**Kick-off: kerosene warning lantern**

Road and rail contractors need a lantern that marks a trench or barrier overnight where there is no power. We will make a portable kerosene lantern showing a red light. It is a cheap everyday article, bought by the crate and often lost, so cost decides most arguments. Plan for 100,000 a year.

What it must do:

- Stay alight outdoors in rain and in gusts of 15 m/s.
- Burn for 24 hours on one fill, so that a crew can refill it at the same time each day.
- Use the standard 5/8 inch flat wick, 15.9 mm wide and 2 mm thick, which our customers already stock. The flame must be adjustable, and put out, from outside.
- Be lit with a match while the globe stays on the lantern. A gloved thumb must open it with no more than 20 N, and it must then stay open by itself, because the user needs both hands for the match.
- Let a broken globe be changed on site without tools.
- Accept a funnel with a 14 mm spout.
- Stand on the ground, or hang full from a hook or a hand.

Limits:

- Closed and with the handle down, it must fit a crate cell 330 mm high and 200 mm across.
- It must weigh no more than 1.1 kg empty, since one person carries several.

It lives outdoors, gets splashed with fuel and mud, and is handled roughly. Materials, processes and suppliers are open. Please come back with a layout, the reasons for it, and a plain statement of anything that falls short or still needs a burning test.

## Design

**What a night at the roadside asks**

1. *Fuel and weight.* I assume that a 15.9 mm wick burns 25 ml an hour, so 24 hours need 0.6 litres. I aim for 0.72 litres, which weighs 0.58 kg. With 0.95 kg of lantern, the handle carries 1.53 kg, or 15 N.

2. *Wind.* A 15 m/s gust presses with ½ × 1.2 × 15² = 135 Pa. A flue 0.19 m high, with gas 0.6 kg/m³ lighter than air, draws only about 1 Pa. The gust must therefore press equally on inlet and outlet.

**Keeping the gust out of the flame**

3. *Cold-blast layout.* Air inlets beside the burner are simplest, but they put those 135 Pa straight under the flame. Sending flue gas back down side tubes balances the pressure, but feeds the flame spent air. I take fresh air in at the head, just below the flue's outlet, and lead it down two tubes to the burner. Burning 20 g of kerosene an hour needs about 300 g of air, or 69 cm³/s. Through the burner gallery's sixteen 4.5 mm holes, 254 mm² in all, that air alone would move at 0.27 m/s; the globe's cooling air comes on top.

4. *The tubes are also the frame.* Each is two pressed halves of 0.4 mm steel, 16.4 by 19 mm outside. A bent round tube would save the seam, but the turn into the head has an inside radius of 7 mm, far too tight for so thin a tube.

**A tank that is also an air box**

5. *Wide and low.* A tank 120 mm wide would hold 0.6 litres at a depth of 53 mm and still fit the height. But the tubes stand 78 mm from the axis to pass the globe, and would miss it. I make the base 169 mm across. Fuel about 36 mm deep at a mean radius of 80 mm gives 0.72 litres.

6. *Air above, fuel below.* A soldered floor parts the two. A 2 mm weep hole drains the air chamber. The bottom is hooked on by a double seam, which solder only seals.

7. *Sheet, not castings.* A 2 mm aluminium wall weighs 1.7 times as much as 0.4 mm of steel (2 × 2.7 against 0.4 × 7.85).

8. *Filler.* The neck's hole is 16 mm, for the 14 mm spout. A coarse 2.5 mm round thread can be rolled in thin sheet. A nitrile ring seals the cap.

**Opening for a match**

9. *Lift everything above the wick.* Lifting hot glass by hand needs a glove and leaves no hand for the match. A crank of 3 mm spring steel wire raises plate, flame cone, globe and chimney together by 20 mm. The plate's lowest edge then stands 3 to 4 mm above the wick.

10. *Thumb force.* Raised, the chimney spring presses 11.3 N and the moving parts weigh about 3.7 N. That 15 N acts 25 mm from the pivot and the lever is 56 mm long: about 7 N before friction. A hard 20 N push bends the lever with 1,120 N·mm, or 423 MPa, which suits spring steel. A notch in the lift bracket holds the lever down.

11. *One spring.* Blown glass varies in height, so a spring holds it: 1.8 mm stainless wire, three active coils, 0.2 N/mm. Compressed from 106 to 69.3 mm, it presses 7.3 N on the closed globe.

**Changing broken glass**

12. *Pull, tip, twist.* A ring on the crown raises the chimney by 33 mm, and its skirt ends 27 mm above the glass. The globe plate tips back on the crank. Two wire guards hold the globe by ears until it is twisted or the guards are sprung off.

**Feeding and locking the wick**

13. *Wick raiser.* Two toothed wheels press the wick against the far wall of its tube. Friction holds the setting, so no ratchet is needed. Turning it down puts the flame out.

14. *Burner lock.* Two 4° ramps wedge under dimples in the tank after a 16° turn. Lips on the ramps stop the turn in both directions.

**Shapes for 100,000 a year**

- Fifteen round pieces are drawn in dies. Spinning them would mean 1.5 million turns at a lathe each year. Their walls open toward the mouth, and side holes are pierced afterwards.
- Tube halves are pressed, with flat flanges for a folded seam.
- Clips, strap and wick tube are folded on a multi-slide; bracket and wheels are stamped. Holes stay clear of bends.
- Bail, guards, crank, ring and shaft are bent from wire; the spring is coiled, and the gasket is cut from sheet. Bail and crank are baked straight after plating, or hydrogen could make their spring steel brittle.
- Globe, wick and eyelets are bought. The globe is red heat-resisting glass, 105 by 100 mm.
- Most sheet is DC01 steel. Tank, tubes and burner are tinned for soldering and fuel; the frame is then painted. Chimney, skirt and crown have zinc under paint. Head and baffle are galvanised DX54D, because they join the tinned frame, which cannot go through a zinc bath. The plainer DX51D is no grade for deep drawing.

**Order of assembly**

1. Solder floor and neck into the tank, seam and solder the bottom, and test for leaks.
2. Seam the tubes and set their eyelets.
3. Solder the tubes to the tank and swage them into the empty head. Only then weld in the baffle, which would block the swaging tool.
4. Fix the bracket, paint the frame, then fit crank and bearing clip.
5. Weld chimney to skirt, add the spring and push them up through the head. Bead the chimney and bend its tabs over the crown.
6. Stake the wheels on their shaft and drop it into the burner cup. Weld on the gallery, thread the wick and lock the burner in.
7. Hinge the plate on the crank and press the globe under its guards.
8. Spring in the bail; fit gasket and cap.

**Check against the memo**

| Target | Verdict |
|---|---|
| Rain, 15 m/s gusts | To be tested |
| 24 hours | 29 hours at the assumed rate; to be tested |
| 5/8 inch wick, set from outside | Met: the tube has room for 16.4 by 2.1 mm, and the shaft's grip is outside |
| Lit with globe on, 20 N, stays open | Met by calculation: about 7 N before friction |
| Globe changed without tools | Met by the layout; ease to be tested, since the 14 N pull lifts an empty lantern of 9.3 N. If two hands cannot hold it down and tip the globe, the raised chimney needs a catch |
| 14 mm spout | Met: 16 mm |
| Stands, or hangs full | Met: the base is 169 mm wide; 7.5 N at 78 mm bends the 3 mm bail wire to 221 MPa, against about 1,000 for spring steel |
| Handled roughly | Missed: kicked over alight, it can leak fuel |
| Outdoors, splashed with fuel and mud | Not shown: paint and plating need kerosene and salt-spray tests, and the 2 mm weep hole a trial with mud |
| 330 mm high | Met: 296 mm, or 319 with the ring upright |
| 200 mm across | Met: 180 mm over the tube seams |
| 1.1 kg empty | Met: 0.95 kg |
| Red light | Met by the red globe, with two shadows of about 12° and 16° |
| Low cost | Not costed: tools, material and labour must be priced before release |

Trade-offs, and faults still open:

- Each tube shades about 12° of the view, and the lift bracket beside one of them about 4° more.
- Full coats of paint use up the play between the pull ring and its clip, so the ring must be worked loose after assembly.
- The crank lifts the plate near one edge, so the globe and chimney lean about 1°. Play in the baffle allows for it.
- The baffle's flange crosses the tube mouths; its effect on the draught needs a burning test.
- Thirty-one 2.5 mm holes in the globe plate let in air to cool the glass. Outside the gallery's rim, gusts would press their 135 Pa straight into the globe, so the holes go through the slope of the plate's boss, inside the rim, where the tubes feed them. They share the gallery's sixteen holes with the flame, which may lose some air: the burning test must cover that.
- The spring is weaker than the full lantern is heavy, so the ring is no handle. Someone will lift by it all the same and draw the chimney off the globe, so the crown's slope is stamped "Not a handle" in 3 mm letters, a note for its drawing: the model leaves them out. A 16 N spring would hold at rest, but 33 mm at 0.2 N/mm brings the pull that frees the globe to 23 N, against 14 N now, and lifts even a full lantern off the ground. The stamp only warns, so the buyer must still be asked whether it is enough.
- The tipped globe must not be leant on: the crank may yield from about 16 N, an estimate to test. Rough hands will lean on it anyway, so a stronger crank or a rest under the tipped plate has yet to be worked out.
- The tank breathes through the burner and leaks upside down. Kicked over alight, it could feed a fire, so rough handling is a need missed. The gap round the burner cup in its socket is 11 mm², and the cup's two drain holes add 6 mm²: it needs a seal there and smaller holes. Still to be worked out are a seal that stands the cup's heat and the burner's turn, and a hole that lets drips back and air in; tipping a full, burning lantern must prove both. The model below has neither, and they hold up its release.
- The wick has no end stop and can be wound out.
- The bail is of the crank's spring steel, which yields at about 1,000 MPa, or 4.5 times the full weight; S355 wire would yield at 1.6 times. Hard jerks are still unproven, so its hooks and eyelets must be jerk-tested.
- The wick tube can be fitted back to front in its cup, so assembly must check it.

design.py (build123d, millimetres) builds the pieces and their assembly, and ends with product, the parts list, where each made piece names the folder of its shop programs. Its other words: bodies: what moves as one, the first standing still; joins: how the copies of a body hold; joints: a tree, each at 0 in the pose drawn; after: joints that move first; holds_by: the pair that keeps a setting, or hand, or load; stops: copies that meet at the end of a range; couples: gears, screws, belts and cables; followers: pushed along until they touch; springs: their two ends; order: each copy with the way it comes from, and how far; show: about six seconds of the product at work; comes_out: pulls right out; slack: loose by nature, but captive; yearly: how many are made in a year; spec: the ratings, loads, sizes and flows of such a product; turn: leaves its place by turning.

FILE: design.py
"""Cold-blast tubular kerosene lantern, pressed from sheet steel."""

from itertools import pairwise
from math import copysign, cos, radians, sin, tan

from build123d import *


sheet = 0.4
strip = 0.6  # clips, strap and globe plate
wire = 3  # bail and crank
light_wire = 2.5  # guards, pull ring and wick shaft
solder_gap = 0.1

# A profile lists the corners of one face of a pressing as (r, z, corner radius); the metal lies on its right.

# Fount
base_r, wall_r, shoulder_z, ledge_z, opening_r = 84.5, 78.5, 41.5, 64.8, 30
dome = [(0, ledge_z), (32.5, ledge_z, 1), (34.2, 67, 1.6), (59, 56.5, 70), (wall_r, shoulder_z, 4), (wall_r, 28.5, 2)]
seam_h, seam_gap, seam_overlap = 3.4, 0.05, 1.5  # the double seam: five layers, in which shell and bottom hook into each other
seam_r = lambda layers: base_r - layers * (sheet + seam_gap)  # the outer face of the layer that has so many outside it
fold_r, fold_z, hook_top = 0.24, 2 * sheet + seam_gap, 2.7
fount_wall = [*dome, (80, 26, 2), (seam_r(3), seam_h + 0.6, 2)]
fount = [*fount_wall, (seam_r(3), fold_z, fold_r), (seam_r(1) - sheet, fold_z, fold_r), (seam_r(1) - sheet, hook_top)]
bottom_dish = [(0, 2), (66, 2, 10), (72, seam_h, 10), (seam_r(4), seam_h, 1.2), (seam_r(4), sheet, 0.69)]
bottom = [*bottom_dish, (base_r - sheet, sheet, 0.69), (base_r - sheet, seam_h - sheet, fold_r), (seam_r(2), seam_h - sheet, fold_r),
          (seam_r(2), hook_top - seam_overlap)]
socket_r, socket_top, floor_r, gutter_z = 12.15, 61, wall_r - sheet - solder_gap, 37.5
floor = [(socket_r + sheet, socket_top), (socket_r + sheet, 53, 2), (45, 51, 20), (floor_r, gutter_z, 2),
         (floor_r, 28.4, 2.4), (79.5, 25.9, 1.5), (79.5, 24.5)]  # its flared rim seats under the wall's step
weep_d = 2  # drains the air chamber's gutter, under the far tube
port_y, port_length, port_w = 59.5, 19, 12  # where the tubes open into the air chamber

# Filler, along its own axis from the seat
filler = Location((62.3, 0, 48.5), (0, 20, 0))
seat, seat_place = [(0, 0), (15, 0, 2), (33, 15)], filler * Pos(2, 0, 0)
thread_r, thread_wave, thread_pitch, thread_play = 9.8, 0.4, 2.5, 0.2  # round thread, 20.4 over its crests
neck_r, neck_top, neck_bottom, neck_hole, gasket_r = 9.2, 9, -7, 16, 11.7
neck = [(0, neck_bottom), (neck_r - sheet, neck_bottom, 0.8), (neck_r - sheet, neck_top, 1.2), (gasket_r, neck_top)]
gasket_t, gasket_squeeze, gasket_web = 1.5, 0.25, 3
cap_r, cap_top, flutes, flute_r, flute_depth, flute_h = 13.3, 14.4, 36, 0.6, 0.35, 2.5
plug_r, plug_flange, plug_thread = 8.4, neck_top + gasket_t - gasket_squeeze, (2.5, 8)
cap_turn = -25  # screwed down until the thread's flanks bear
plug = [(0, 1.5), (plug_r - sheet, 1.5, 0.8), (plug_r - sheet, plug_flange + sheet, 1.2),
        (cap_r - 2 * sheet, plug_flange + sheet, 0.8), (cap_r - 2 * sheet, cap_top - 0.6)]
cap_crown = [(0, cap_top - 0.4), (10, cap_top - 0.4, 0.8), (11, cap_top, 1.2), (cap_r, cap_top, 1.2)]
cap = [*cap_crown, (cap_r, plug_flange - sheet, 0.8), (gasket_r, plug_flange - sheet)]

# Side tubes
tube_w, tube_depth, tube_round, tube_lean = 16.4, 19, 6.9, 4
tube_y = lambda z: 78 - (z - 80) * tan(radians(tube_lean))  # the middle of the straight
mouth_z, boss_y, boss_d = 244, 39, 24.5
tube_outline = [(20, mouth_z + tube_depth / 2), (tube_y(253) + tube_depth / 2, mouth_z + tube_depth / 2, 24),
                (tube_y(62) + tube_depth / 2, 62, 42), (65, 33, 10), (27, 41, 10), (27, 60.5, 10), (tube_y(63) - tube_depth / 2, 63, 16),
                (tube_y(235) - tube_depth / 2, mouth_z - tube_depth / 2, 7), (20, mouth_z - tube_depth / 2)]
rib_h, rib_w, rib_r = 0.9, 5, 1.3
seam_w, seam_lap = 2, 1.2
bead_zs, bead_r, bead_h = (83, 124, 162, 197), 1.5, 0.5
collar_w, collar_h = 1.6, 2 * sheet  # the bead that is swaged flat at each end
eyelet_z, eyelet_hole, eyelet_rim, eyelet_t = 222, 5, 9, 0.2
pad_length, pad_w, pad_rise, pad_above, pad_r = 22, 15.8, 0.3, 4.5, 3  # the flat round the eyelet
eyelet = [(eyelet_hole / 2 + 1, -sheet - eyelet_t), (eyelet_hole / 2, -sheet - eyelet_t, 0.25), (eyelet_hole / 2, 1, 0.4),
          (eyelet_hole / 2 + 0.8, 1, 0.4), (eyelet_hole / 2 + 1.1, 0.4, 0.2), (eyelet_rim / 2, eyelet_t)]

# Head
head_r, head_step_r, head_top, lip_z, chimney_r, band_r, slide_play = 38, 36.6, 269, 267, 25, 30.7, 0.35
head_body = [(0, lip_z), (30.4, lip_z, 0.8), (31.4, head_top, 1.4), (35.2, head_top, 2.4), (head_step_r, 252, 20), (head_step_r, 246.2, 2), (head_r, 244, 2),
             (head_r, 233, 30), (39.8, 226, 4)]
head = [*head_body, (45.6, 222.2, 0.6), (44.8, 221, 0.6), (43.3, 222)]
boss = [(0, boss_y), (boss_d / 2, boss_y, 1.2), (boss_d / 2 + 2, boss_y - 6)]
vents, vent_at, vent_length, vent_w = 8, 28.6, 10, 1.5
sleeve_play = 0.7  # the chimney runs in the head's lip, and leans freely in the baffle's sleeve as the globe is lifted
baffle_r, baffle_bottom, baffle_top, baffle_notch = band_r + sleeve_play, 229.3, 245.4, 20
baffle = [(baffle_r, baffle_bottom), (baffle_r, baffle_top, 1.4), (head_step_r - 2 * sheet, baffle_top, 0.8), (head_step_r - 2 * sheet, 251)]

# Skirt, chimney and crown
skirt_r, skirt_step, skirt_top = 42, 186, 233.3
skirt = [(29.3, skirt_top), (band_r, skirt_top, 0.8), (band_r, 196.5, 2.5), (37, 193, 7), (39.6, skirt_step, 0.8),
         (skirt_r, skirt_step, 1.2), (skirt_r, 178, 0.8), (43.5, 177, 1.2), (43.5, 175.3)]
skirt_holes, skirt_hole_d, skirt_hole_z = 20, 4, 204.7
chimney_turn = 10
crown_r, crown_top, crown_knee, crown_slope = 38.8, 293, 15, 21
crown_z = lambda r: crown_top - (r - crown_knee) * tan(radians(crown_slope))
crown_dome = [(0, crown_top), (crown_knee, crown_top, 50), (crown_r, crown_z(crown_r), 1.2)]
crown = [*crown_dome, (crown_r - 0.8, 281.3, 0.8), (crown_r - 2.5, 281.8)]  # its slope is stamped "Not a handle", in letters left out here
# The chimney runs on behind the skirt's holes, so that their air rises outside the flue to the tubes. Its foot lies under the
# skirt's shoulder, and ends in the seat for the glass, 6 inside the skirt's lip
spring_seat, globe_top, foot_r = 197.3, 181.3, 37.95
chimney_foot = [(chimney_r, spring_seat, 1), (28.4, spring_seat, 2), (foot_r, 192, 6.6), (foot_r, globe_top + sheet, 0.8),
                (skirt_r - sheet - 0.2, globe_top + sheet)]
tabs, tab_w, tab_length = 4, 8, 5.5
crown_slot_at, crown_slot = chimney_r - 0.3, (1.2, tab_w + 0.4)
leg_top = crown_z(chimney_r) - sheet / cos(radians(crown_slope))
chimney = [(chimney_r + tab_length, crown_z(chimney_r + tab_length)), (chimney_r, crown_z(chimney_r), 0.2),
           (chimney_r, 275.5, 3), (27.4, 270.8, 1.2), (chimney_r, 269.4, 0.8), *chimney_foot]
leg_w, window_sill, window_corner = 11, 276, 3
spring_d, spring_wire, spring_coils, spring_free = 55.4, 1.8, 3, 106  # 7 N on the seated globe
spring_fitted = lip_z - sheet - spring_seat
ring_widths, ring_reach, ring_droop, clip_w, clip_foot = (29, 21), 23, 5, 17, 4
ring_z = crown_top + light_wire / 2 + 0.05

# Burner
burner_turn, lock_turn = 50, 16  # the wick shaft points this far round from the filler; the wings lock by a short turn
wick_w, wick_t, wick_top, wick_length = 15.9, 2, 93, 84  # 5/8 inch flat wick; its slack tail, which lies on the bottom, is left off
wick_room, wick_tube_zs = (16.4, 2.1), (50, 91)  # the same either way up
shaft_z, shaft_play, plate_z = 70.5, 0.1, 81
cup_r, cup_bottom, cup_top = socket_r - 0.15, 54.5, shaft_z + light_wire / 2 + shaft_play  # the cup slips into the socket
cup = [(0, cup_bottom + sheet), (cup_r - sheet, cup_bottom + sheet, 1), (cup_r - sheet, cup_top, 1.2), (15.8, cup_top)]
drain_d, drain_at = 2, 6
gallery_r, flange_r, deck_z, hood_z = 29.5, 31.9, cup_top + sheet, 76.5  # the flange covers the fount's opening, the hood the wheels
gallery = [(0, hood_z), (cup_r, hood_z, 1.5), (cup_r, deck_z, 0.8), (23.5, deck_z, 1.2), (27.2, plate_z, 0.9), (gallery_r, plate_z, 0.9),
           (gallery_r, socket_top)]  # its rim seats and centres the globe plate
deck_holes, deck_hole_d, deck_hole_at = 16, 4.5, 18.5
# Each wing is a self-locking ramp: it enters clear of the ledge, wedges under a dimple and draws the flange down on the ledge.
# Its high end turns up in a lip, which stays joined to wall and flange, and stands in the notch: the notch's two edges stop the burner.
# The locked stop lies so far past the wedge that a wing 0.15 too low still clamps; the cone's slot allows 14 degrees.
wing_w, wing_ramp, wing_relief, dimple_h = 10, 4, (1.2, 6), 0.8
overturn, wing_bend, notch_x = 4, sheet / 2, wing_w / 2 + 0.8
wing_place = Location((0, 0, ledge_z - sheet - dimple_h), (0, -wing_ramp, 0))
wing_z = lambda x: wing_place.position.Z + x * tan(radians(wing_ramp))
wing_lip, wing_end, relief_x = wing_w / 2 - sheet, wing_w / 2 + sheet, -(wing_w + wing_relief[0]) / 2
wing = [(-wing_end, deck_z), (-wing_end, wing_z(-wing_end), wing_bend), (wing_lip, wing_z(wing_lip), wing_bend),
        (wing_lip, ledge_z + sheet, wing_bend + sheet), (wing_end, ledge_z + sheet)]  # in x and z, before the relief frees its low end
# A notch's corners as (x and y on the burner, the burner's turn, radius): the lip lies flat on either edge.
notch_corners = [(notch_x, opening_r - 2, -lock_turn, 1), (notch_x, flange_r + 0.2, -lock_turn, 1),
                 (wing_lip, flange_r + 0.6, overturn, sheet), (wing_lip, opening_r - 2, overturn, 1)]
wing_notches = [[(*tuple(Vector(x, y).rotate(Axis.Z, burner_turn + turn + opposite))[:2], r) for x, y, turn, r in notch_corners] for opposite in (0, 180)]
dimple = [(0, -dimple_h), (0.7, -dimple_h, 0.4), (1.5, 0.4)]
dimple_places = [Rot(0, 0, burner_turn + opposite) * Pos(0, opening_r + 0.7, ledge_z) for opposite in (0, 180)]
wheel_d, wheel_root, wheel_t, wheel_teeth, wheel_x, wheel_bite, wheel_bore = 9.6, 7, 1, 10, 3.5, 0.8, light_wire + 0.05
wheel_slot = (wheel_t + 0.8, 10.5)  # long enough for the wheels to enter while the shaft is still above the cup's rim
keyways = (1.1, light_wire + 0.7)  # across the wheel's bore
stake, nip = (0.6, 1, light_wire + 1.2), (1.4, 0.3)  # a die nips the shaft beside each wheel: the metal fills the keyways, and rises in ears
shaft_y, shaft_ends, grip_r = wick_t / 2 + wheel_d / 2 - wheel_bite, (-14, 52), 5
shaft_bearing, shaft_notch = light_wire + 2 * shaft_play, light_wire + 0.5  # open upward in the cup, downward in the gallery
notch_length = 14
shaft_drop, shaft_shift = light_wire + 0.3, 1.5  # the shaft slides over the cup's rim toward the wick tube, and drops into its notches

# Globe, plate and guards
plate_r, plate_top, plate_bore, boss_z = 38.5, 86, 18, 77
plate_flat = 37.8  # the rim is flat where the hinge strap is welded on
plate_boss = [(0, boss_z + strip), (22.6, boss_z + strip, 1.2), (28.6, boss_z + strip + 6)]
plate_holes, plate_hole_d, plate_hole_at, plate_hole_z = 31, 2.5, 24.6, 79.6  # midway up the boss's slope, inside the gallery's rim
cone = [(0, 100), (14, 100, 13), (14.5, 83.5, 1.5), (plate_bore + sheet, 82.5, 1.5), (plate_bore + sheet, boss_z + strip + sheet, 0.8),
        (22, boss_z + strip + sheet)]
cone_slot_w, cone_slot_z = 6, 95
glass, glass_edge = 2.5, 1
globe = [(40.7, globe_top), (40.7, 175.5, 1), (44.4, 173.5, 3.5), (53, 140, 130), (51.5, 100, 42), (36.5, 86.5, 1), (36.5, plate_z + strip)]
guard_tilt, guard_z, guard_end, guard_top, guard_radii = 32, 84.2, 27, 53.3, (46, 50)
guard_widths = (60.8, 64)  # the outer loop passes over the inner one
guard_touch = Vector(0, -plate_r - light_wire / 2).rotate(Axis.Z, guard_end)
guard_height = lambda y: guard_z + (y - guard_touch.Y) * tan(radians(guard_tilt))
ear_w, ear_z = 10, guard_height(guard_top) - light_wire / 2  # the guards spring over two ears, which keep the globe on the tipped plate
ear = [(50.5, ear_z, 0), (56.5, ear_z, 1.3), (50.5, ear_z - 10, 0)]

# Lift
pivot = Vector(-(tube_w + wire) / 2 - 0.1, 0, 92)
pin = Vector(-32.5, 0, plate_z - wire / 2)
pin_half = 10.5  # the throw's bends stand close beside the hinge strap, and keep the plate over the burner
knee, knee_y, journal_y, stub_y, stub_length, crank_bend = Vector(-13, 0, pin.Z), 38.5, 48, 86.5, 12, 6
lever_y, lever_rise, lever_length, thumb_r = 61.5, 58, 56, 6
lift_turn, latch_shift, pull, tip_back = 46, 3, 33, 80
bearing_y, bearing_w, bearing_foot, bearing_end = -tube_y(pivot.Z), 6, 4.5, 2.5
strap_w, strap_play = 14, 0.3
bracket_t, bracket_zs, bracket_y = 1.5, (80, 132), 54.8
gate_w, gate_top, notch_h, undercut = wire + 0.4, 127.5, wire + 0.6, 15
arm_y, arm_top, flange_x = 51, 101, 2
fork_w, prong_w, prong_length, pinch = wire + 0.25, 2.4, 3.6, 15

# Bail: its legs spring apart, and the hooks are threaded in at a slant; the eyelets pass 43 degrees, so each goes in with a slight twist
bail_length, bail_widths, bail_corner, bail_bend, bail_fall = 205, (82, 91), 72, 4.5, 23.1
bail_in, hook_length, hook_angle = 75.5, 7, 47  # the hooks lie inside the tubes


# ---------------------------------------------------------------- ways of building

def corners(profile, depth):
    """The profile that runs at a depth to the right of this one."""
    ways = [(Vector(b[:2]) - Vector(a[:2])).normalized() for a, b in pairwise(profile)]
    moved = []
    for corner, (a, b) in zip(profile, pairwise([ways[0], *ways, ways[-1]])):
        point = Vector(corner[:2]) + (a + b).cross(Vector(0, 0, 1)) * depth / (1 + a.dot(b))
        moved.append((point.X, point.Y, 0 if a is b else corner[2] + depth * copysign(1, a.cross(b).Z)))
    return moved


def plate_face(outline):
    """The face inside corners (u, v, radius)."""
    with BuildSketch() as face:
        with BuildLine():
            FilletPolyline([p[:2] for p in outline], radius=[p[2] for p in outline], close=True)
        make_face()
    return face.sketch


def wall(profile, t):
    """The section of a wall along a profile."""
    return plate_face(corners(profile, 0) + corners(profile, t)[::-1])


def turned(section):
    with BuildPart() as part:
        with BuildSketch(Plane.XZ):
            add(section)
        revolve(axis=Axis.Z)
    return part.part


def shell(profile, t=sheet):
    """A round pressing."""
    return turned(wall(profile, t))


def filled(profile, depth=0):
    """The round body between the axis and a profile that starts on it."""
    line = corners(profile, depth)
    return turned(plate_face([*line, (0, line[-1][1], 0)]))


def folded(profile, width, t=strip):
    """A bent strip: its profile lies in x and z, its width along y."""
    with BuildPart() as part:
        with BuildSketch(Plane.XZ):
            add(wall(profile, t))
        extrude(amount=width / 2, both=True)
    return part.part


def bent(path, d):
    """A round wire along a path."""
    with BuildPart() as part:
        with BuildSketch(Plane(path @ 0, z_dir=path % 0)):
            Circle(d / 2)
        sweep(path=path)
    return part.part


def rolled_thread(r, start, end):
    """The body of a round right-hand thread: a circle that winds about the axis."""
    turn = 360 / thread_pitch
    with BuildSketch(Plane.XY.offset(start)) as section:
        with PolarLocations(thread_wave, 1, turn * start):
            Circle(r)
    return Solid.extrude_linear_with_rotation(section.sketch.face(), (0, 0, start), (0, 0, end - start), turn * (end - start))


# ---------------------------------------------------------------- fount and filler

def fount_openings():
    """Seen from above: the burner's opening with notches for its wings, and the tubes' ports."""
    with BuildSketch() as openings:
        Circle(opening_r)
        add([plate_face(notch) for notch in wing_notches])
        with Locations((0, port_y), (0, -port_y)):
            SlotOverall(port_length, port_w, rotation=90)
    return openings.sketch


def fount_dents(depth):
    """The filler's seat and the dimples, as bodies at a depth under the skin."""
    return [seat_place * filled(seat, depth), *[place * filled(dimple, depth) for place in dimple_places]]


def make_fount_shell(profile=fount):
    with BuildPart() as part:
        add(fount_dents(sheet))
        add(filled(dome, sheet / 2), mode=Mode.INTERSECT)
        add(shell(profile))
        add(fount_dents(0), mode=Mode.SUBTRACT)
        extrude(fount_openings(), amount=deck_z, dir=(0, 0, 1), mode=Mode.SUBTRACT)
        with Locations(filler):
            Cylinder(neck_r + solder_gap, 4, mode=Mode.SUBTRACT)
        with Locations((0, wall_r, gutter_z)):
            Cylinder(weep_d / 2, 4, rotation=(90, 0, 0), mode=Mode.SUBTRACT)
    return part.part


def make_fount_bottom():
    return shell(bottom)


def make_chamber_floor():
    with BuildPart() as part:
        add(shell(floor))
        with Locations(filler):
            Cylinder(neck_r + solder_gap, -2 * neck_bottom, mode=Mode.SUBTRACT)
    return part.part


def make_filler_neck():
    with BuildPart() as part:
        add(shell(neck))
        add(rolled_thread(thread_r, 0, neck_top))
        add(rolled_thread(thread_r - sheet, sheet, neck_top + sheet), mode=Mode.SUBTRACT)
        Cylinder(neck_r - sheet, 4, mode=Mode.SUBTRACT)
        Hole(neck_hole / 2)
    return part.part


def fluted(profile, depth):
    """A wall of the cap, at a depth under its skin: the flutes are rolled through shell and plug, and key them together."""
    around = PolarLocations(cap_r + flute_r - flute_depth, flutes)
    with BuildPart() as part:
        with BuildSketch(Plane.XY.offset(plug_flange + depth / 2)):
            with around:
                Circle(flute_r + depth + sheet)
            Circle(cap_r - depth - sheet / 2, mode=Mode.INTERSECT)
        extrude(amount=flute_h + depth / 2 + sheet)
        add(shell(profile))
        with BuildSketch(Plane.XY.offset(plug_flange + flute_h + depth)):
            with around:
                Circle(flute_r + depth)
        extrude(amount=-2 * flute_h, mode=Mode.SUBTRACT)
    return part.part


def make_cap_plug():
    (start, end), r = plug_thread, thread_r - sheet - thread_play
    with BuildPart() as part:
        add(fluted(plug, sheet))
        add(rolled_thread(r, start, end))
        add(rolled_thread(r - sheet, start + sheet, end - sheet), mode=Mode.SUBTRACT)
        with Locations((0, 0, (start + end) / 2)):
            Cylinder(plug_r - sheet, end - start, mode=Mode.SUBTRACT)
    return part.part


def make_cap_shell():
    return fluted(cap, 0)


def make_cap_gasket():
    with BuildPart() as part:
        with BuildSketch():
            Circle(gasket_r)
            Circle(gasket_r - gasket_web, mode=Mode.SUBTRACT)
        extrude(amount=gasket_t)
    return part.part


# ---------------------------------------------------------------- side tubes

def tube_station(z):
    """The place on the straight at a height, with its z along the tube and its y outward."""
    return Location((0, tube_y(z), z), (tube_lean, 0, 0))


eyelet_place = tube_station(eyelet_z) * Location((0, tube_depth / 2 + pad_rise, 0), (-90, 0, 0))


def tube_face(depth):
    """The tube's outline from the side, run on into head and fount."""
    with BuildSketch(Plane.YZ) as outline:
        add(plate_face(corners(tube_outline, depth)))
    return outline.sketch


def pillow(inset, half, edge_r):
    with BuildPart() as body:
        extrude(tube_face(inset), amount=half, both=True)
        fillet([e for e in body.edges().filter_by(Axis.X, reverse=True) if abs(e.center().X) > half / 2 and e.center().Y > 21], edge_r)
    return body.part


def tube_body(depth):
    """The tube with its lengthwise rib, as a body at a depth under its skin."""
    with BuildPart() as body:
        add(pillow(depth, tube_w / 2 - rib_h - depth, tube_round - depth))
        add(pillow((tube_depth - rib_w) / 2 + depth, tube_w / 2 - depth, rib_r - depth))
    return body.part


def tube_form(depth):
    """The tube's body with its cross beads and the flat for the eyelet."""
    sunk = bead_r - bead_h
    with BuildSketch() as section:
        RectangleRounded(tube_w - 2 * (rib_h + sunk), tube_depth - 2 * sunk, tube_round - sunk)
    with BuildPart() as form:
        with Locations(eyelet_place * Pos(0, -pad_above, -depth)):
            Box(pad_w - 2 * depth, pad_length - 2 * depth, tube_depth / 2, align=(Align.CENTER, Align.CENTER, Align.MAX))
        fillet(form.edges(), pad_r - depth)
        add(tube_body(depth))
        with Locations([tube_station(z) for z in bead_zs]):
            add(bent(section.sketch.wire(), 2 * (bead_r - depth)))
    return form.part


def tube_seam(layers):
    """The flanges along both edges, from layers of (x from, x to, reach from, reach to)."""
    with BuildPart() as seam:
        for x0, x1, near, far in layers:
            with Locations((x0, 0, 0)):
                add(Solid.extrude((tube_face(-far) - tube_face(-near)).face(), (x1 - x0, 0, 0)))
        add(filled(dome, -collar_h - 0.1), mode=Mode.SUBTRACT)
        Box(tube_w, 2 * (boss_y + collar_h + 0.1), 600, mode=Mode.SUBTRACT)
        with Locations(eyelet_place * Pos(0, -pad_above, 0)):
            Box(tube_w, pad_length, tube_depth / 2, mode=Mode.SUBTRACT)
    return seam.part

def tube_half(side, seam, beyond=None):
    """Half a tube, with a collar on the dome and one on each side of the head's wall; or, with the body beyond its ends, not yet swaged."""
    with BuildPart() as part:
        if not beyond:
            with BuildPart():
                add(filled(dome, -collar_h))
                for y, thick in ((boss_y + collar_h / 2, collar_h), (boss_y - 1.5 * sheet, sheet)):
                    with Locations((0, y, mouth_z)):
                        Box(2 * boss_d, thick, 2 * boss_d)
                add(pillow(-collar_w, tube_w / 2 - rib_h + collar_w + 0.4, tube_round + collar_w), mode=Mode.INTERSECT)
        add(tube_form(0))
        split(bisect_by=Plane.YZ, keep=Keep.TOP if side > 0 else Keep.BOTTOM)
        add(tube_seam(seam))
        add(tube_form(sheet), mode=Mode.SUBTRACT)
        add(beyond or filled(dome), mode=Mode.SUBTRACT)
        if not beyond:
            Box(2 * boss_d, 2 * (boss_y - 2 * sheet), 600, mode=Mode.SUBTRACT)
        with Locations(eyelet_place):
            Cylinder(eyelet_hole / 2 + eyelet_t + 0.02, 4, mode=Mode.SUBTRACT)
    return part.part


plain_seam = [(0, sheet, -sheet / 2, seam_w)]
folded_seam = [(-sheet, 0, -sheet / 2, seam_w + sheet), (0, sheet, seam_w, seam_w + sheet), (sheet, 2 * sheet, seam_w - seam_lap, seam_w + sheet)]


def make_plain_half():
    return tube_half(1, plain_seam)


def make_folded_half():
    return tube_half(-1, folded_seam)


def make_eyelet():
    return shell(eyelet, eyelet_t)


# ---------------------------------------------------------------- head, chimney and crown

boss_places = [Location((0, 0, mouth_z), (side * 90, 0, 0)) for side in (1, -1)]
mouth = (tube_w + 0.1, tube_depth + 0.1, 7)  # width, height and corner radius of the ports in the head

def head_openings():
    """The tubes' ports, the chimney's guide and the vents round it."""
    with BuildPart() as openings:
        with BuildSketch(Plane.XZ):
            with Locations((0, mouth_z)):
                RectangleRounded(*mouth)
        extrude(amount=2 * head_r, both=True)
        with BuildSketch(Plane.XY.offset(lip_z - 2)):
            Circle(chimney_r + slide_play)
            with PolarLocations(vent_at, vents, 180 / vents):
                SlotOverall(vent_length, vent_w, rotation=90)
        extrude(amount=10)
    return openings.part


def make_head_shell():
    with BuildPart() as part:
        with Locations(boss_places):
            add(filled(boss))
        add(filled(head[:-2], sheet / 2), mode=Mode.SUBTRACT)
        add(shell(head))
        with Locations(boss_places):
            add(filled(boss, sheet), mode=Mode.SUBTRACT)
        add(head_openings(), mode=Mode.SUBTRACT)
    return part.part


def make_baffle():
    with BuildPart() as part:
        add(shell(baffle))
        with BuildSketch(Plane.XZ):
            with Locations((0, baffle_top + 0.8)):
                RectangleRounded(baffle_notch, 20, 2, align=(Align.CENTER, Align.MIN))
        extrude(amount=head_r, both=True, mode=Mode.SUBTRACT)
    return part.part


def make_skirt():
    with BuildPart() as part:
        add(shell(skirt))
        with Locations((0, 0, skirt_hole_z)), PolarLocations(band_r, skirt_holes):
            Cylinder(skirt_hole_d / 2, 4, rotation=(0, 90, 0), mode=Mode.SUBTRACT)
    return part.part


def chimney_legs():
    """What the four windows leave: the tube up to the sill, and a leg on each axis."""
    with BuildPart() as legs:
        for plane in (Plane.XZ, Plane.YZ):
            with BuildSketch(plane) as side:
                Rectangle(2 * skirt_r, 2 * window_sill)
                Rectangle(leg_w, 2 * (crown_top + tab_length))
                fillet(side.vertices().filter_by_position(Axis.X, -leg_w, leg_w).group_by(Axis.Y)[-2], window_corner)
            extrude(amount=skirt_r, both=True)
    return legs.part


def make_chimney():
    with BuildPart() as part:
        add(shell(chimney))
        add(chimney_legs(), mode=Mode.INTERSECT)
        for z, inner in ((leg_top, 0), (window_sill + window_corner, chimney_r + 0.1)):
            with BuildSketch(Plane.XY.offset(z)):
                Circle(head_r)
                if inner:
                    Circle(inner, mode=Mode.SUBTRACT)
                with PolarLocations(chimney_r, tabs):
                    SlotOverall(2 * tab_length - 0.2, tab_w, mode=Mode.SUBTRACT)
            extrude(amount=20, mode=Mode.SUBTRACT)
    return part.part


def crown_slots():
    with BuildPart() as slots:
        with BuildSketch(Plane.XY.offset(crown_top)):
            with PolarLocations(crown_slot_at, tabs, 45):
                RectangleRounded(*crown_slot, 0.2)
        extrude(amount=-10)
    return slots.part


def make_crown():
    with BuildPart() as part:
        add(shell(crown))
        add(crown_slots(), mode=Mode.SUBTRACT)
    return part.part


def make_spring():
    # The ring that its coils fill
    with BuildPart() as part:
        with BuildSketch():
            Circle(spring_d / 2)
            Circle(spring_d / 2 - spring_wire, mode=Mode.SUBTRACT)
        extrude(amount=spring_fitted)
    return part.part


def saddle(d, foot):
    """The profile of a clip that arches over a wire lying on z = 0."""
    side, top, arch = d / 2 + 0.1 + strip, d + 0.15 + strip, d / 2 + 0.35
    left = [(-side - foot, strip, 0), (-side, strip, strip), (-side, top, arch)]
    return left + [(-x, z, r) for x, z, r in left[::-1]]


ring_clip, bearing_clip = saddle(light_wire, clip_foot), saddle(wire, bearing_foot)


def make_ring_clip():
    return folded(ring_clip, clip_w)


def ring_path():
    back, front = (w / 2 for w in ring_widths)
    with BuildLine() as path:
        FilletPolyline((0.2, 0), (back, 0), (front, -ring_reach), (-front, -ring_reach), (-back, 0), (-0.2, 0), radius=[5, 8, 8, 5])
    return path.wire()


def make_pull_ring():
    return bent(ring_path(), light_wire)


# ---------------------------------------------------------------- burner, with the wick shaft along x

wick_tube_outside = (wick_room[0] + 2 * sheet, wick_room[1] + 2 * sheet)
wick_slot = (*wick_tube_outside, 2 * sheet)
deck_slot = (wick_slot[0] + 0.4, wick_slot[1] + 0.4, 2 * sheet)


def footed(place, depth):
    """The gallery standing on a flange that lies at a place, as a body at a depth under its skin."""
    with BuildPart() as body:
        add(filled(gallery, depth))
        with Locations(place * Pos(0, 0, -depth)):
            Cylinder(flange_r + 10, 12, align=(Align.CENTER, Align.CENTER, Align.MAX))
        fillet(body.edges(Select.NEW), sheet + depth)
    return body.part


def gallery_form(depth):
    """That body, with the two wings and their lips struck down out of its flange."""
    with BuildPart() as above_wing:
        with BuildSketch(Plane.XZ.offset(-flange_r / 2)):
            add(plate_face([*corners(wing, depth), (wing_end, deck_z, 0)]))
        extrude(amount=flange_r, dir=(0, 1, 0))
        add(footed(wing_place, depth), mode=Mode.SUBTRACT)
    with BuildPart() as form:
        add(footed(Pos(0, 0, ledge_z + sheet), depth))
        with PolarLocations(0, 2):
            add(above_wing.part, mode=Mode.SUBTRACT)
    return form.part


def make_gallery():
    with BuildPart() as part:
        add(gallery_form(0))
        add(gallery_form(sheet), mode=Mode.SUBTRACT)
        with BuildSketch(Plane.XY.offset(socket_top + 1)):
            Circle(flange_r)
            RectangleRounded(*deck_slot, mode=Mode.SUBTRACT)
            with PolarLocations(deck_hole_at, deck_holes):
                Circle(deck_hole_d / 2, mode=Mode.SUBTRACT)
        extrude(amount=plate_z, mode=Mode.INTERSECT)
        with BuildSketch(Plane.XZ, Plane.XZ.rotated((0, 0, 180))):
            with Locations((relief_x, ledge_z)):
                SlotOverall(*wing_relief[::-1], rotation=90)
        extrude(amount=-flange_r, mode=Mode.SUBTRACT)
        with BuildSketch(Plane.YZ.offset(gallery_r - 4)):
            with Locations((shaft_y, shaft_z + (shaft_notch - notch_length) / 2)):
                SlotOverall(notch_length, shaft_notch, rotation=90)
        extrude(amount=10, mode=Mode.SUBTRACT)
    return part.part


def make_burner_cup():
    with BuildPart() as part:
        add(shell(cup))
        with BuildSketch():
            RectangleRounded(*wick_slot)
            with Locations((0, drain_at), (0, -drain_at)):
                Circle(drain_d / 2)
        extrude(amount=socket_top, mode=Mode.SUBTRACT)
        with BuildSketch(Plane.YZ):
            with Locations((shaft_y, shaft_z + (notch_length - shaft_bearing) / 2)):
                SlotOverall(notch_length, shaft_bearing, rotation=90)
        extrude(amount=gallery_r, both=True, mode=Mode.SUBTRACT)
    return part.part


def ring_profile(w, h, r, gap=0.05):
    """The profile of a strip folded into a flat tube, with its seam in the middle of the lower side."""
    return [(-gap, -h / 2), (-w / 2, -h / 2, r), (-w / 2, h / 2, r), (w / 2, h / 2, r), (w / 2, -h / 2, r), (gap, -h / 2)]


wick_tube = ring_profile(*wick_tube_outside, 2 * sheet)


def make_wick_tube():
    low, high = wick_tube_zs
    with BuildPart() as part:
        with BuildSketch(Plane.XY.offset(low)):
            add(wall(wick_tube, sheet))
        extrude(amount=high - low)
        with BuildSketch(Plane.XZ):
            with Locations((wheel_x, shaft_z), (-wheel_x, shaft_z)):
                RectangleRounded(*wheel_slot, 0.4)
        extrude(amount=-wick_t, mode=Mode.SUBTRACT)
    return part.part


def wheel_outline():
    """The pointed teeth."""
    points = [Vector(wheel_root / 2 if k % 2 else wheel_d / 2 + 0.2, 0).rotate(Axis.Z, k * 180 / wheel_teeth) for k in range(2 * wheel_teeth)]
    return [(p.X, p.Y, 0.6 if k % 2 else 0.3) for k, p in enumerate(points)]


def make_wick_wheel():
    with BuildPart() as part:
        with BuildSketch():
            add(plate_face(wheel_outline()))
            Circle(wheel_bore / 2, mode=Mode.SUBTRACT)
            RectangleRounded(*keyways, 0.2, mode=Mode.SUBTRACT)
        extrude(amount=wheel_t)
    return part.part


def shaft_path():
    with BuildLine() as path:
        stem = Line((shaft_ends[0], 0), (shaft_ends[1], 0))
        neck_bend = JernArc(stem @ 1, stem % 1, grip_r, -60)
        JernArc(neck_bend @ 1, neck_bend % 1, grip_r, 280)
    return path.wire()


def make_wick_shaft():
    with BuildPart() as part:
        add(bent(shaft_path(), light_wire))
        with GridLocations(2 * wheel_x, 0, 2, 1):
            with GridLocations(wheel_t + nip[0], light_wire, 2, 2):
                Box(nip[0], 2 * nip[1], light_wire, mode=Mode.SUBTRACT)
            with GridLocations(wheel_t + stake[0], 0, 2, 1):
                Box(*stake)
            Box(wheel_t, stake[1], keyways[1] - 0.15)
    return part.part


def make_wick():
    with BuildPart() as part:
        Box(wick_w, wick_t, wick_length, align=(Align.CENTER, Align.CENTER, Align.MAX))
        fillet(part.edges().filter_by(Axis.Z), 0.5)
    return part.part


# ---------------------------------------------------------------- globe and its carrier

def make_globe():
    with BuildPart() as part:
        add(shell(globe, glass))
        rims = part.faces().filter_by(Plane.XY).sort_by(Axis.Z)
        fillet(rims[0].edges() + rims[-1].edges(), glass_edge)
        with BuildSketch(Plane.YZ):
            add(plate_face(ear))
            mirror(about=Plane.YZ)
        extrude(amount=ear_w / 2, both=True)
    return part.part


def plate_room(depth, top=plate_top):
    """What the plate's dish holds, down to a depth under its skin."""
    level = plate_z + strip - depth
    with BuildPart() as room:
        with BuildSketch(Plane.XY.offset(level)) as plan:
            Circle(plate_r - strip + depth)
            split(bisect_by=Plane.YZ.offset(strip - depth - plate_flat))
            fillet(plan.vertices().group_by(Axis.X)[0], 10 + depth)
        extrude(amount=top - level)
        fillet(room.edges().group_by(Axis.Z)[0], 2 * strip + depth)
        add(filled(plate_boss, depth))
        fillet(room.edges(Select.NEW), 1.4 - depth)
    return room.part


def make_globe_plate():
    with BuildPart() as part:
        add(plate_room(strip))
        add(plate_room(0), mode=Mode.SUBTRACT)
        with BuildSketch():
            Circle(plate_bore)
        extrude(amount=2 * plate_z, mode=Mode.SUBTRACT)
        with Locations((0, 0, plate_hole_z)), PolarLocations(plate_hole_at, plate_holes):
            Cylinder(plate_hole_d / 2, 4, rotation=(0, -45, 0), mode=Mode.SUBTRACT)
    return part.part


def make_burner_cone():
    with BuildPart() as part:
        add(shell(cone))
        with BuildSketch(Plane.YZ):
            with Locations((0, cone_slot_z)):
                RectangleRounded(cone_slot_w, 20, 2, align=(Align.CENTER, Align.MIN))
        extrude(amount=plate_bore, both=True, mode=Mode.SUBTRACT)
    return part.part


def guard_path(half):
    """A slanting loop whose ends lie along the plate's rim, on the side of -y."""
    way = Vector(1, 0).rotate(Axis.Z, guard_end)
    plan = [guard_touch - way * 3, guard_touch + way * (half - guard_touch.X) / way.X, Vector(half, guard_top)]
    right = [(p.X, p.Y, guard_height(p.Y)) for p in plan]
    with BuildLine() as path:
        FilletPolyline(*right, *[(-x, y, z) for x, y, z in right[::-1]], radius=[*guard_radii, *guard_radii[::-1]])
    return path.wire()


def make_inner_guard():
    return bent(guard_path(guard_widths[0]), light_wire)


def make_outer_guard():
    return bent(guard_path(guard_widths[1]), light_wire)


strap_x, strap_z = pin.X + wire / 2 + strap_play, plate_z - wire - strap_play
hinge_strap = [(-plate_flat, plate_top), (-plate_flat, strap_z, strip), (strap_x, strap_z, 2 * strip), (strap_x, plate_z - strap_play)]


def make_hinge_strap():
    """It lies on the flat of the plate's rim, under three spot welds, and wraps the crank's throw."""
    return folded(hinge_strap, strap_w)


# ---------------------------------------------------------------- lift and bail

def crank_path():
    at = lambda point, y: point + Vector(0, y, 0)
    lever = Vector(cos(radians(lever_rise)), 0, sin(radians(lever_rise)))
    tip, upward = at(pivot, lever_y) + lever * lever_length, lever.rotate(Axis.Y, -90)
    with BuildLine() as path:
        FilletPolyline(at(pivot, -stub_y) - Vector(0, 0, stub_length), at(pivot, -stub_y), at(pivot, -journal_y), at(knee, -knee_y), at(pin, -pin_half),
                       at(pin, pin_half), at(knee, knee_y), at(pivot, journal_y), at(pivot, lever_y), tip, radius=crank_bend)
        add(Edge.make_circle(thumb_r, Plane(tip + upward * thumb_r, x_dir=-upward, z_dir=(0, -1, 0)), 0, 285))
    return path.wire()


def make_lift_crank():
    return bent(crank_path(), wire)


def make_bearing_clip():
    with BuildPart() as part:
        add(folded(bearing_clip, bearing_w))
        with BuildSketch():
            RectangleRounded(2 * bearing_clip[-1][0], bearing_w, bearing_end)
        extrude(amount=2 * wire, mode=Mode.INTERSECT)
    return part.part


def web_outline():
    """The bracket's web, in y and z; its outer edge lies along the tube's rib."""
    low, high = bracket_zs
    return [(tube_y(low) + 2, low, 1), (tube_y(high) + 2, high, 1), (bracket_y, high, 2), (bracket_y, arm_top, 0.5)]


def gate_outline():
    """The J-shaped gate: its floor stops the lever, and the spring pulls the lever home under the notch's sloping roof."""
    outer, slope = lever_y + wire / 2 + 0.1, radians(lever_rise - lift_turn)
    inner, back = outer - gate_w, lever_y - latch_shift - wire / 2
    stop = pivot.Z + (tube_w / 2 - pivot.X) * tan(slope) - wire / 2 / cos(slope)
    roof = stop + notch_h + (inner - back) * tan(radians(undercut))
    return [(outer, stop, 0.5), (outer, gate_top, 1), (inner, gate_top, 1), (inner, stop + notch_h, 0.3), (back, roof, 0.5), (back, stop, 0.5)]


def arm_outline(pinched):
    """The bracket's flange, in x and z. It narrows to a fork, whose prongs are pinched in by an angle behind the crank."""
    inner, outer, way = fork_w / 2, fork_w / 2 + prong_w, Vector(-1, 0).rotate(Axis.Z, pinched)
    tip = Vector(-0.5, inner) + way * prong_length
    corner = tip + way.rotate(Axis.Z, -90) * prong_w
    half = [(fork_w / 2 + prong_w, outer, 2), *([(-0.5 - prong_w * tan(radians(pinched / 2)), outer, 2)] if pinched else []),
            (corner.X, corner.Y, 0.8), (tip.X, tip.Y, 0.8), *([(-0.5, inner, 0.5)] if pinched else []), (inner, inner, inner - 0.01)]
    fork = [(pivot.X + x, pivot.Z + side * z, r) for side in (1, -1) for x, z, r in half[::side]]
    return [(flange_x, arm_top, 2), *fork, (flange_x, bracket_zs[0], 2)]


def make_lift_bracket(pinched=pinch):
    low, t = bracket_zs[0], bracket_t
    web_y, flange_end = arm_y + 2 * t, tube_w / 2 - t
    with BuildPart() as part:
        with BuildSketch(Plane.XY.offset(low)):
            add(wall([(tube_w / 2 + t, web_y + 0.1), (tube_w / 2 + t, arm_y, 2 * t), (flange_end - 0.1, arm_y)], t))
        extrude(amount=arm_top - low, dir=(0, 0, 1))
        with BuildSketch(Plane.YZ.offset(tube_w / 2)):
            add(plate_face([*web_outline(), (web_y, arm_top, 0), (web_y, low, 0)]))
            add(plate_face(gate_outline()), mode=Mode.SUBTRACT)
        extrude(amount=t, dir=(1, 0, 0))
        with BuildSketch(Plane.XZ.offset(-arm_y)):
            add(plate_face([*arm_outline(pinched), (flange_end, low, 0), (flange_end, arm_top, 0)]))
        extrude(amount=t, dir=(0, 1, 0))
    return part.part


def bail_path():
    """Hanging straight down from its ends."""
    hook = Vector(0, bail_in, 0) + Vector(0, -hook_length, 0).rotate(Axis.X, hook_angle)
    right = [tuple(hook), (0, bail_in, 0), (0, bail_widths[0], 0), (0, bail_widths[1], -bail_length)]
    radii = [bail_bend, bail_bend, bail_corner]
    with BuildLine() as path:
        FilletPolyline(*right, *[(x, -y, z) for x, y, z in right[::-1]], radius=radii + radii[::-1])
    return path.wire()


def make_bail():
    return bent(bail_path(), wire)


sides = [Rot(0, 0, 180), Location()]
cap_place = filler * Rot(0, 0, cap_turn)
top = Rot(0, 0, chimney_turn)
burner = Rot(0, 0, burner_turn)
shaft = burner * Pos(0, shaft_y, shaft_z)
bail_z = eyelet_place.position.Z

if __name__ == "__main__":
    plain_half, folded_half = make_plain_half(), make_folded_half()
    assembly = Compound(children=[
        Location() * make_fount_shell(),  # Fount shell-1
        Location() * make_fount_bottom(),  # Fount bottom-1
        Location() * make_chamber_floor(),  # Chamber floor-1
        filler * make_filler_neck(),  # Filler neck-1
        cap_place * make_cap_plug(),  # Cap plug-1
        cap_place * make_cap_shell(),  # Cap shell-1
        cap_place * Pos(0, 0, plug_flange - gasket_t) * make_cap_gasket(),  # Cap gasket-1
        *[side * plain_half for side in sides],  # Plain tube half
        *[side * folded_half for side in sides],  # Folded tube half
        *[side * eyelet_place * make_eyelet() for side in sides],  # Eyelet
        Location() * make_head_shell(),  # Head shell-1
        Location() * make_baffle(),  # Baffle-1
        Location() * make_skirt(),  # Skirt-1
        top * Rot(0, 0, 45) * make_chimney(),  # Chimney-1
        top * make_crown(),  # Crown-1
        top * Pos(0, 0, crown_top) * Rot(0, 0, -90) * make_ring_clip(),  # Ring clip-1
        top * Pos(0, 0, ring_z) * Rot(ring_droop, 0, 0) * make_pull_ring(),  # Pull ring-1
        Pos(0, 0, spring_seat) * make_spring(),  # Chimney spring-1
        burner * make_gallery(),  # Burner gallery-1
        burner * make_burner_cup(),  # Burner cup-1
        burner * make_wick_tube(),  # Wick tube-1
        shaft * Rot(90, 0, 0) * make_wick_shaft(),  # Wick shaft-1
        *[shaft * Pos(x - wheel_t / 2, 0, 0) * Rot(0, 90, 0) * make_wick_wheel() for x in (-wheel_x, wheel_x)],  # Wick wheel
        burner * Pos(0, 0, wick_top) * make_wick(),  # Wick-1
        Location() * make_globe_plate(),  # Globe plate-1
        burner * make_burner_cone(),  # Burner cone-1
        Location() * make_hinge_strap(),  # Hinge strap-1
        Location() * make_inner_guard(),  # Inner guard-1
        Rot(0, 0, 180) * make_outer_guard(),  # Outer guard-1
        Location() * make_globe(),  # Globe-1
        Location() * make_lift_crank(),  # Lift crank-1
        Location((-tube_w / 2, bearing_y, pivot.Z), (0, -90, 0)) * make_bearing_clip(),  # Bearing clip-1
        Location() * make_lift_bracket(),  # Lift bracket-1
        Location((0, 0, bail_z), (0, bail_fall, 0)) * make_bail(),  # Bail-1
    ])

blue, tin, dull_tin, grey, nickel = "#1f5685 paint", "tin", "#6a6862 tin", "#6a6862 zinc steel", "#6a6862 nickel"
drawn_wire = "structural steel S355"
galvanised = "galvanised steel DX54D"
made = lambda name, finish, material="steel DC01", **more: {name: {"folder": name.lower().replace(" ", "_"), "material": material, "finish": finish, **more}}
up, down, across = [0, 0, 1], [0, 0, -1], [0, 1, 0]
lift = ((pin - pivot).rotate(Axis.Y, lift_turn) + pivot - pin).Z
bayonet = [-lock_turn - 1, overturn]  # the notches have a degree to spare
filler_axis = filler.z_axis.direction
shaft_axis = burner.x_axis.direction


def put(copies, way=None, travel=None, **more):
    return {"put": [copies] if isinstance(copies, str) else copies, **({"from": way, "travel": travel} if travel else {}), **more}


def group(name, *steps):
    return {"group": name, "steps": steps}


def tube_group(n, way):
    return group(f"tube {n}", put(f"Plain tube half-{n}"), put(f"Eyelet-{n}", way, 15), put(f"Folded tube half-{n}", way, 15))


product = {
    "name": "Cold-blast kerosene lantern",
    "yearly": 100000,

    "pieces": {
        **made("Fount shell", blue, set=True), **made("Fount bottom", blue, set=True), **made("Chamber floor", tin),
        **made("Filler neck", blue, set=True), **made("Cap plug", tin, set=True), **made("Cap shell", blue, set=True),
        **made("Cap gasket", "black rubber", "rubber NBR"),
        **made("Plain tube half", blue, set=True), **made("Folded tube half", blue, set=True),
        "Eyelet": {"bought": "eyelet 5 mm, rim 9, steel", "material": "steel DC01", "finish": blue, "grams": 0.13},
        **made("Head shell", blue, galvanised, set=True), **made("Baffle", blue, galvanised), **made("Skirt", blue),
        **made("Chimney", blue, set=True), **made("Crown", blue, set=True), **made("Ring clip", blue),
        **made("Pull ring", blue, drawn_wire), **made("Chimney spring", "stainless steel", "stainless steel 304"),
        **made("Burner gallery", dull_tin), **made("Burner cup", tin), **made("Wick tube", tin),
        **made("Wick shaft", grey, drawn_wire, set=True), **made("Wick wheel", tin),
        "Wick": {"bought": "flat cotton wick 5/8 inch", "material": "fabric", "finish": "white fabric", "grams": 2},
        **made("Globe plate", nickel), **made("Burner cone", nickel), **made("Hinge strap", nickel, set=True),
        **made("Inner guard", nickel, drawn_wire), **made("Outer guard", nickel, drawn_wire),
        "Globe": {"bought": "lantern globe 105 x 100 with locking ears, red heat-resisting glass", "material": "glass", "finish": "#b00008 glass", "grams": 195},
        **made("Lift crank", nickel, "spring steel"), **made("Bearing clip", dull_tin), **made("Lift bracket", blue, set=True),
        **made("Bail", grey, "spring steel", flexible=True),
    },
    "bodies": {
        "frame": ["Fount shell-1"],
        "crank": ["Lift crank-1"],
        "carrier": ["Globe plate-1", "Burner cone-1", "Hinge strap-1", "Inner guard-1", "Outer guard-1", "Globe-1"],
        "chimney": ["Chimney-1", "Skirt-1", "Crown-1", "Ring clip-1"],
        "ring": ["Pull ring-1"],
        "burner": ["Burner cup-1", "Burner gallery-1", "Wick tube-1"],
        "raiser": ["Wick shaft-1", "Wick wheel-1", "Wick wheel-2"],
        "wick": ["Wick-1"],
        "cap": ["Cap plug-1", "Cap shell-1", "Cap gasket-1"],
        "bail": ["Bail-1"],
    },
    "joins": [
        # The bottom's double seam carries the fuel's weight; the solder only seals it.
        *[[part, "Fount shell-1", "solder"] for part in ("Fount bottom-1", "Chamber floor-1", "Filler neck-1")],
        ["Filler neck-1", "Chamber floor-1", "solder"],
        *[[f"Folded tube half-{n}", f"Plain tube half-{n}", "crimp"] for n in (1, 2)],
        *[[f"Eyelet-{n}", f"Plain tube half-{n}", "crimp"] for n in (1, 2)],
        *[[f"{half} tube half-{n}", *end] for half in ("Plain", "Folded") for n in (1, 2)
          for end in (("Fount shell-1", "solder"), ("Head shell-1", "stake"))],
        # The frame is painted with its bracket on; the clip is soldered afterwards, to a spot left bare.
        ["Bearing clip-1", "Plain tube half-1", "solder"], ["Lift bracket-1", "Plain tube half-2", "solder"],
        ["Crown-1", "Chimney-1", "stake"], ["Cap shell-1", "Cap plug-1", "crimp"],
        ["Wick tube-1", "Burner cup-1", "crimp"],
        *[[f"Wick wheel-{n}", "Wick shaft-1", "stake"] for n in (1, 2)],  # in a die, before the shaft goes into the cup
        *[[guard, "Globe-1", "snap"] for guard in ("Inner guard-1", "Outer guard-1")],
        # Resistance spot welds
        ["Baffle-1", "Head shell-1", "weld"], ["Skirt-1", "Chimney-1", "weld"], ["Ring clip-1", "Crown-1", "weld"],
        ["Burner gallery-1", "Burner cup-1", "weld"],
        *[[part, "Globe plate-1", "weld"] for part in ("Burner cone-1", "Hinge strap-1", "Inner guard-1", "Outer guard-1")],
    ],
    "joints": [
        # Pressed down, the lever is pushed sideways into the gate's notch, which holds it.
        {"name": "lever", "type": "turn-slide", "on": "frame", "moves": "crank", "at": pivot, "axis": across,
         "range": {"turn": [0, lift_turn], "slide": [-latch_shift, 0]}, "after": {"lever.turn": lift_turn}, "holds_by": ["Lift crank-1", "Lift bracket-1"]},
        # The carrier rides on the crank's throw and tips back about it. The spring clamps the glass flat between plate and chimney, so that
        # carrier and chimney rise as one rod, 170 long from the throw to the head's lip, which bears a fifth of the load sideways.
        {"name": "globe", "type": "turn-slide", "on": "frame", "moves": "carrier", "at": pin, "axis": up, "about": across,
         "range": {"slide": [0, lift], "turn": [-tip_back, 0]}, "after": {"chimney": pull}},
        # The chimney can also turn, and with the globe out it sinks 2.3 onto its bead
        {"name": "chimney", "type": "slide", "on": "frame", "moves": "chimney", "at": [0, 0, lip_z], "axis": up, "range": [0, pull]},
        {"name": "ring", "type": "hinge", "on": "chimney", "moves": "ring", "at": [0, 0, ring_z], "axis": -top.x_axis.direction,
         "range": [0, 180 + 2 * ring_droop], "holds_by": "hand"},
        # The wings wedge tight at 0, and give as a harder twist brings their lips to the stop; at the notches the burner lifts out
        {"name": "bayonet", "type": "hinge", "on": "frame", "moves": "burner", "at": [0, 0, socket_top], "axis": up, "range": bayonet,
         "holds_by": ["Burner gallery-1", "Fount shell-1"]},
        # The shaft has no stop: its range is as far as the wick reaches
        {"name": "raiser", "type": "hinge", "on": "burner", "moves": "raiser", "at": shaft.position, "axis": -shaft_axis, "range": [-80, 890],
         "holds_by": ["Wick wheel-1", "Wick-1"]},
        {"name": "wick", "type": "slide", "on": "burner", "moves": "wick", "at": [0, 0, shaft_z], "axis": up, "range": [-5.6, 62], "comes_out": True},
        {"name": "cap", "type": "screw", "on": "frame", "moves": "cap", "at": filler.position, "axis": filler_axis, "pitch": thread_pitch,
         "range": [0, 1080], "comes_out": True},
        {"name": "bail", "type": "hinge", "on": "frame", "moves": "bail", "at": [0, 0, bail_z], "axis": across, "slack": True},
    ],
    "stops": [{"joint": "lever.turn", "at": lift_turn, "between": ["Lift crank-1", "Lift bracket-1"]},
              {"joint": "globe.slide", "at": 0, "between": ["Globe plate-1", "Burner gallery-1"]},
              {"joint": "globe.turn", "at": -tip_back, "between": ["Outer guard-1", "Fount shell-1"]},
              *[{"joint": "bayonet", "at": end, "between": ["Burner gallery-1", "Fount shell-1"]} for end in bayonet],
              {"joint": "chimney", "at": pull, "between": ["Skirt-1", "Baffle-1"]}],
    "couples": [{"follows": "wick", "drive": "raiser", "between": ["Wick-1", "Wick wheel-1"], "friction": True}],
    "followers": [{"joint": "globe.slide", "between": ["Globe plate-1", "Lift crank-1"], "toward": -1},
                  {"joint": "chimney", "between": ["Chimney-1", "Globe-1"], "toward": -1}],
    "springs": [{"copy": "Chimney spring-1", "from": ["chimney", [0, 0, spring_seat]], "to": ["frame", [0, 0, lip_z - sheet]]}],
    "order": [
        put("Fount shell-1"), put("Chamber floor-1", down, 70), put("Filler neck-1", filler_axis, 30), put("Fount bottom-1", down, 10),
        tube_group(1, [1, 0, 0]), put("@tube 1", [0, -1, 0], 60),
        put("Head shell-1", across, 40),
        tube_group(2, [-1, 0, 0]), put("@tube 2", across, 60),
        # Both tubes are swaged from inside the empty head; only then does the baffle go up past their collars.
        # It is spot-welded there, between the mouths. The tinned frame goes into no zinc bath, so head and baffle are of galvanised sheet.
        put("Baffle-1", path=[[0, 0, -35], [-140, 0, 0]]),
        put("Lift bracket-1", [1, 0, 0], 40),
        put("Lift crank-1", turn={"at": pivot, "axis": across, "angle": 40}, path=[[-140, 0, 0]]),
        put("Bearing clip-1", [-1, 0, 0], 15),
        group("flue", put("Skirt-1"), put("Chimney-1", down, 125), put("Chimney spring-1", up, 85)),
        put("@flue", path=[[0, 0, -76], [-140, 0, 0]]),
        group("crown", put("Crown-1"), put("Pull ring-1", up, 10), put("Ring clip-1", up, 10)), put("@crown", up, 20),
        group("raiser", put("Wick shaft-1"), put("Wick wheel-2", -shaft_axis, 22), put("Wick wheel-1", -shaft_axis, 15)),
        # The wick tube is staked in the cup first; the raiser then lies in the cup's notches, and the gallery shuts it in.
        group("burner", put("Burner cup-1"), put("Wick tube-1", up, 30),
              put("@raiser", path=[[0, 0, shaft_drop], burner.y_axis.direction * shaft_shift, [0, 0, 30]]),
              put("Burner gallery-1", up, 35), put("Wick-1", down, 45)),
        put("@burner", turn={"at": [0, 0, 0], "axis": up, "angle": -lock_turn}, path=[[0, 0, 10], [2, 0, 0], [0, 0, 52], [130, 0, 0]]),
        group("carrier", put("Globe plate-1"), put("Burner cone-1", up, 15), put("Hinge strap-1", down, 15),
              put("Outer guard-1", up, 70), put("Inner guard-1", up, 70), put("Globe-1", up, 70)),
        put("@carrier", path=[[0, 0, 17], [-160, 0, 0]],
            aside={name: [0, 0, 30] for name in ("Chimney-1", "Skirt-1", "Crown-1", "Ring clip-1", "Pull ring-1")}),
        put("Bail-1", [-1, 0, 0], 40),  # its hooks are sprung in from the sides
        group("cap", put("Cap plug-1"), put("Cap shell-1", filler_axis, 10), put("Cap gasket-1", -filler_axis, 12)),
        put("@cap", filler_axis, 12, lead=thread_pitch, at=filler.position),
    ],
    "spec": {
        "size": [2 * base_r, None, 296], "grams": 950, "use": "outdoor",
        "hot": {"Wick-1": 250, "Burner cone-1": 300, "Burner gallery-1": 120, "Chimney-1": 150},
        "work": [{"drive": "lever.turn", "by": "finger", "out": "globe.slide", "travel": 20}],
        "loads": [{"on": "Bail-1", "newtons": 15, "way": [-sin(radians(bail_fall)), 0, -cos(radians(bail_fall))]}],
        "flows": [{"of": "air", "in": [2, -boss_y - 6, mouth_z], "out": [0, 0, 250], "bore": 4}],  # from a tube's mouth to the chimney
    },
    "show": [
        {"move": {"lever.turn": lift_turn}, "seconds": 1}, {"move": {"lever.slide": -latch_shift}, "seconds": 0.3},
        {"move": {"raiser": 60}, "seconds": 0.8}, {"light": True, "seconds": 0.6},
        {"move": {"lever.slide": 0}, "seconds": 0.3}, {"move": {"lever.turn": 0}, "seconds": 0.9},
        {"move": {"raiser": 15}, "seconds": 0.6}, {"move": {"bail": 180 - bail_fall}, "seconds": 1.6},
    ],
}
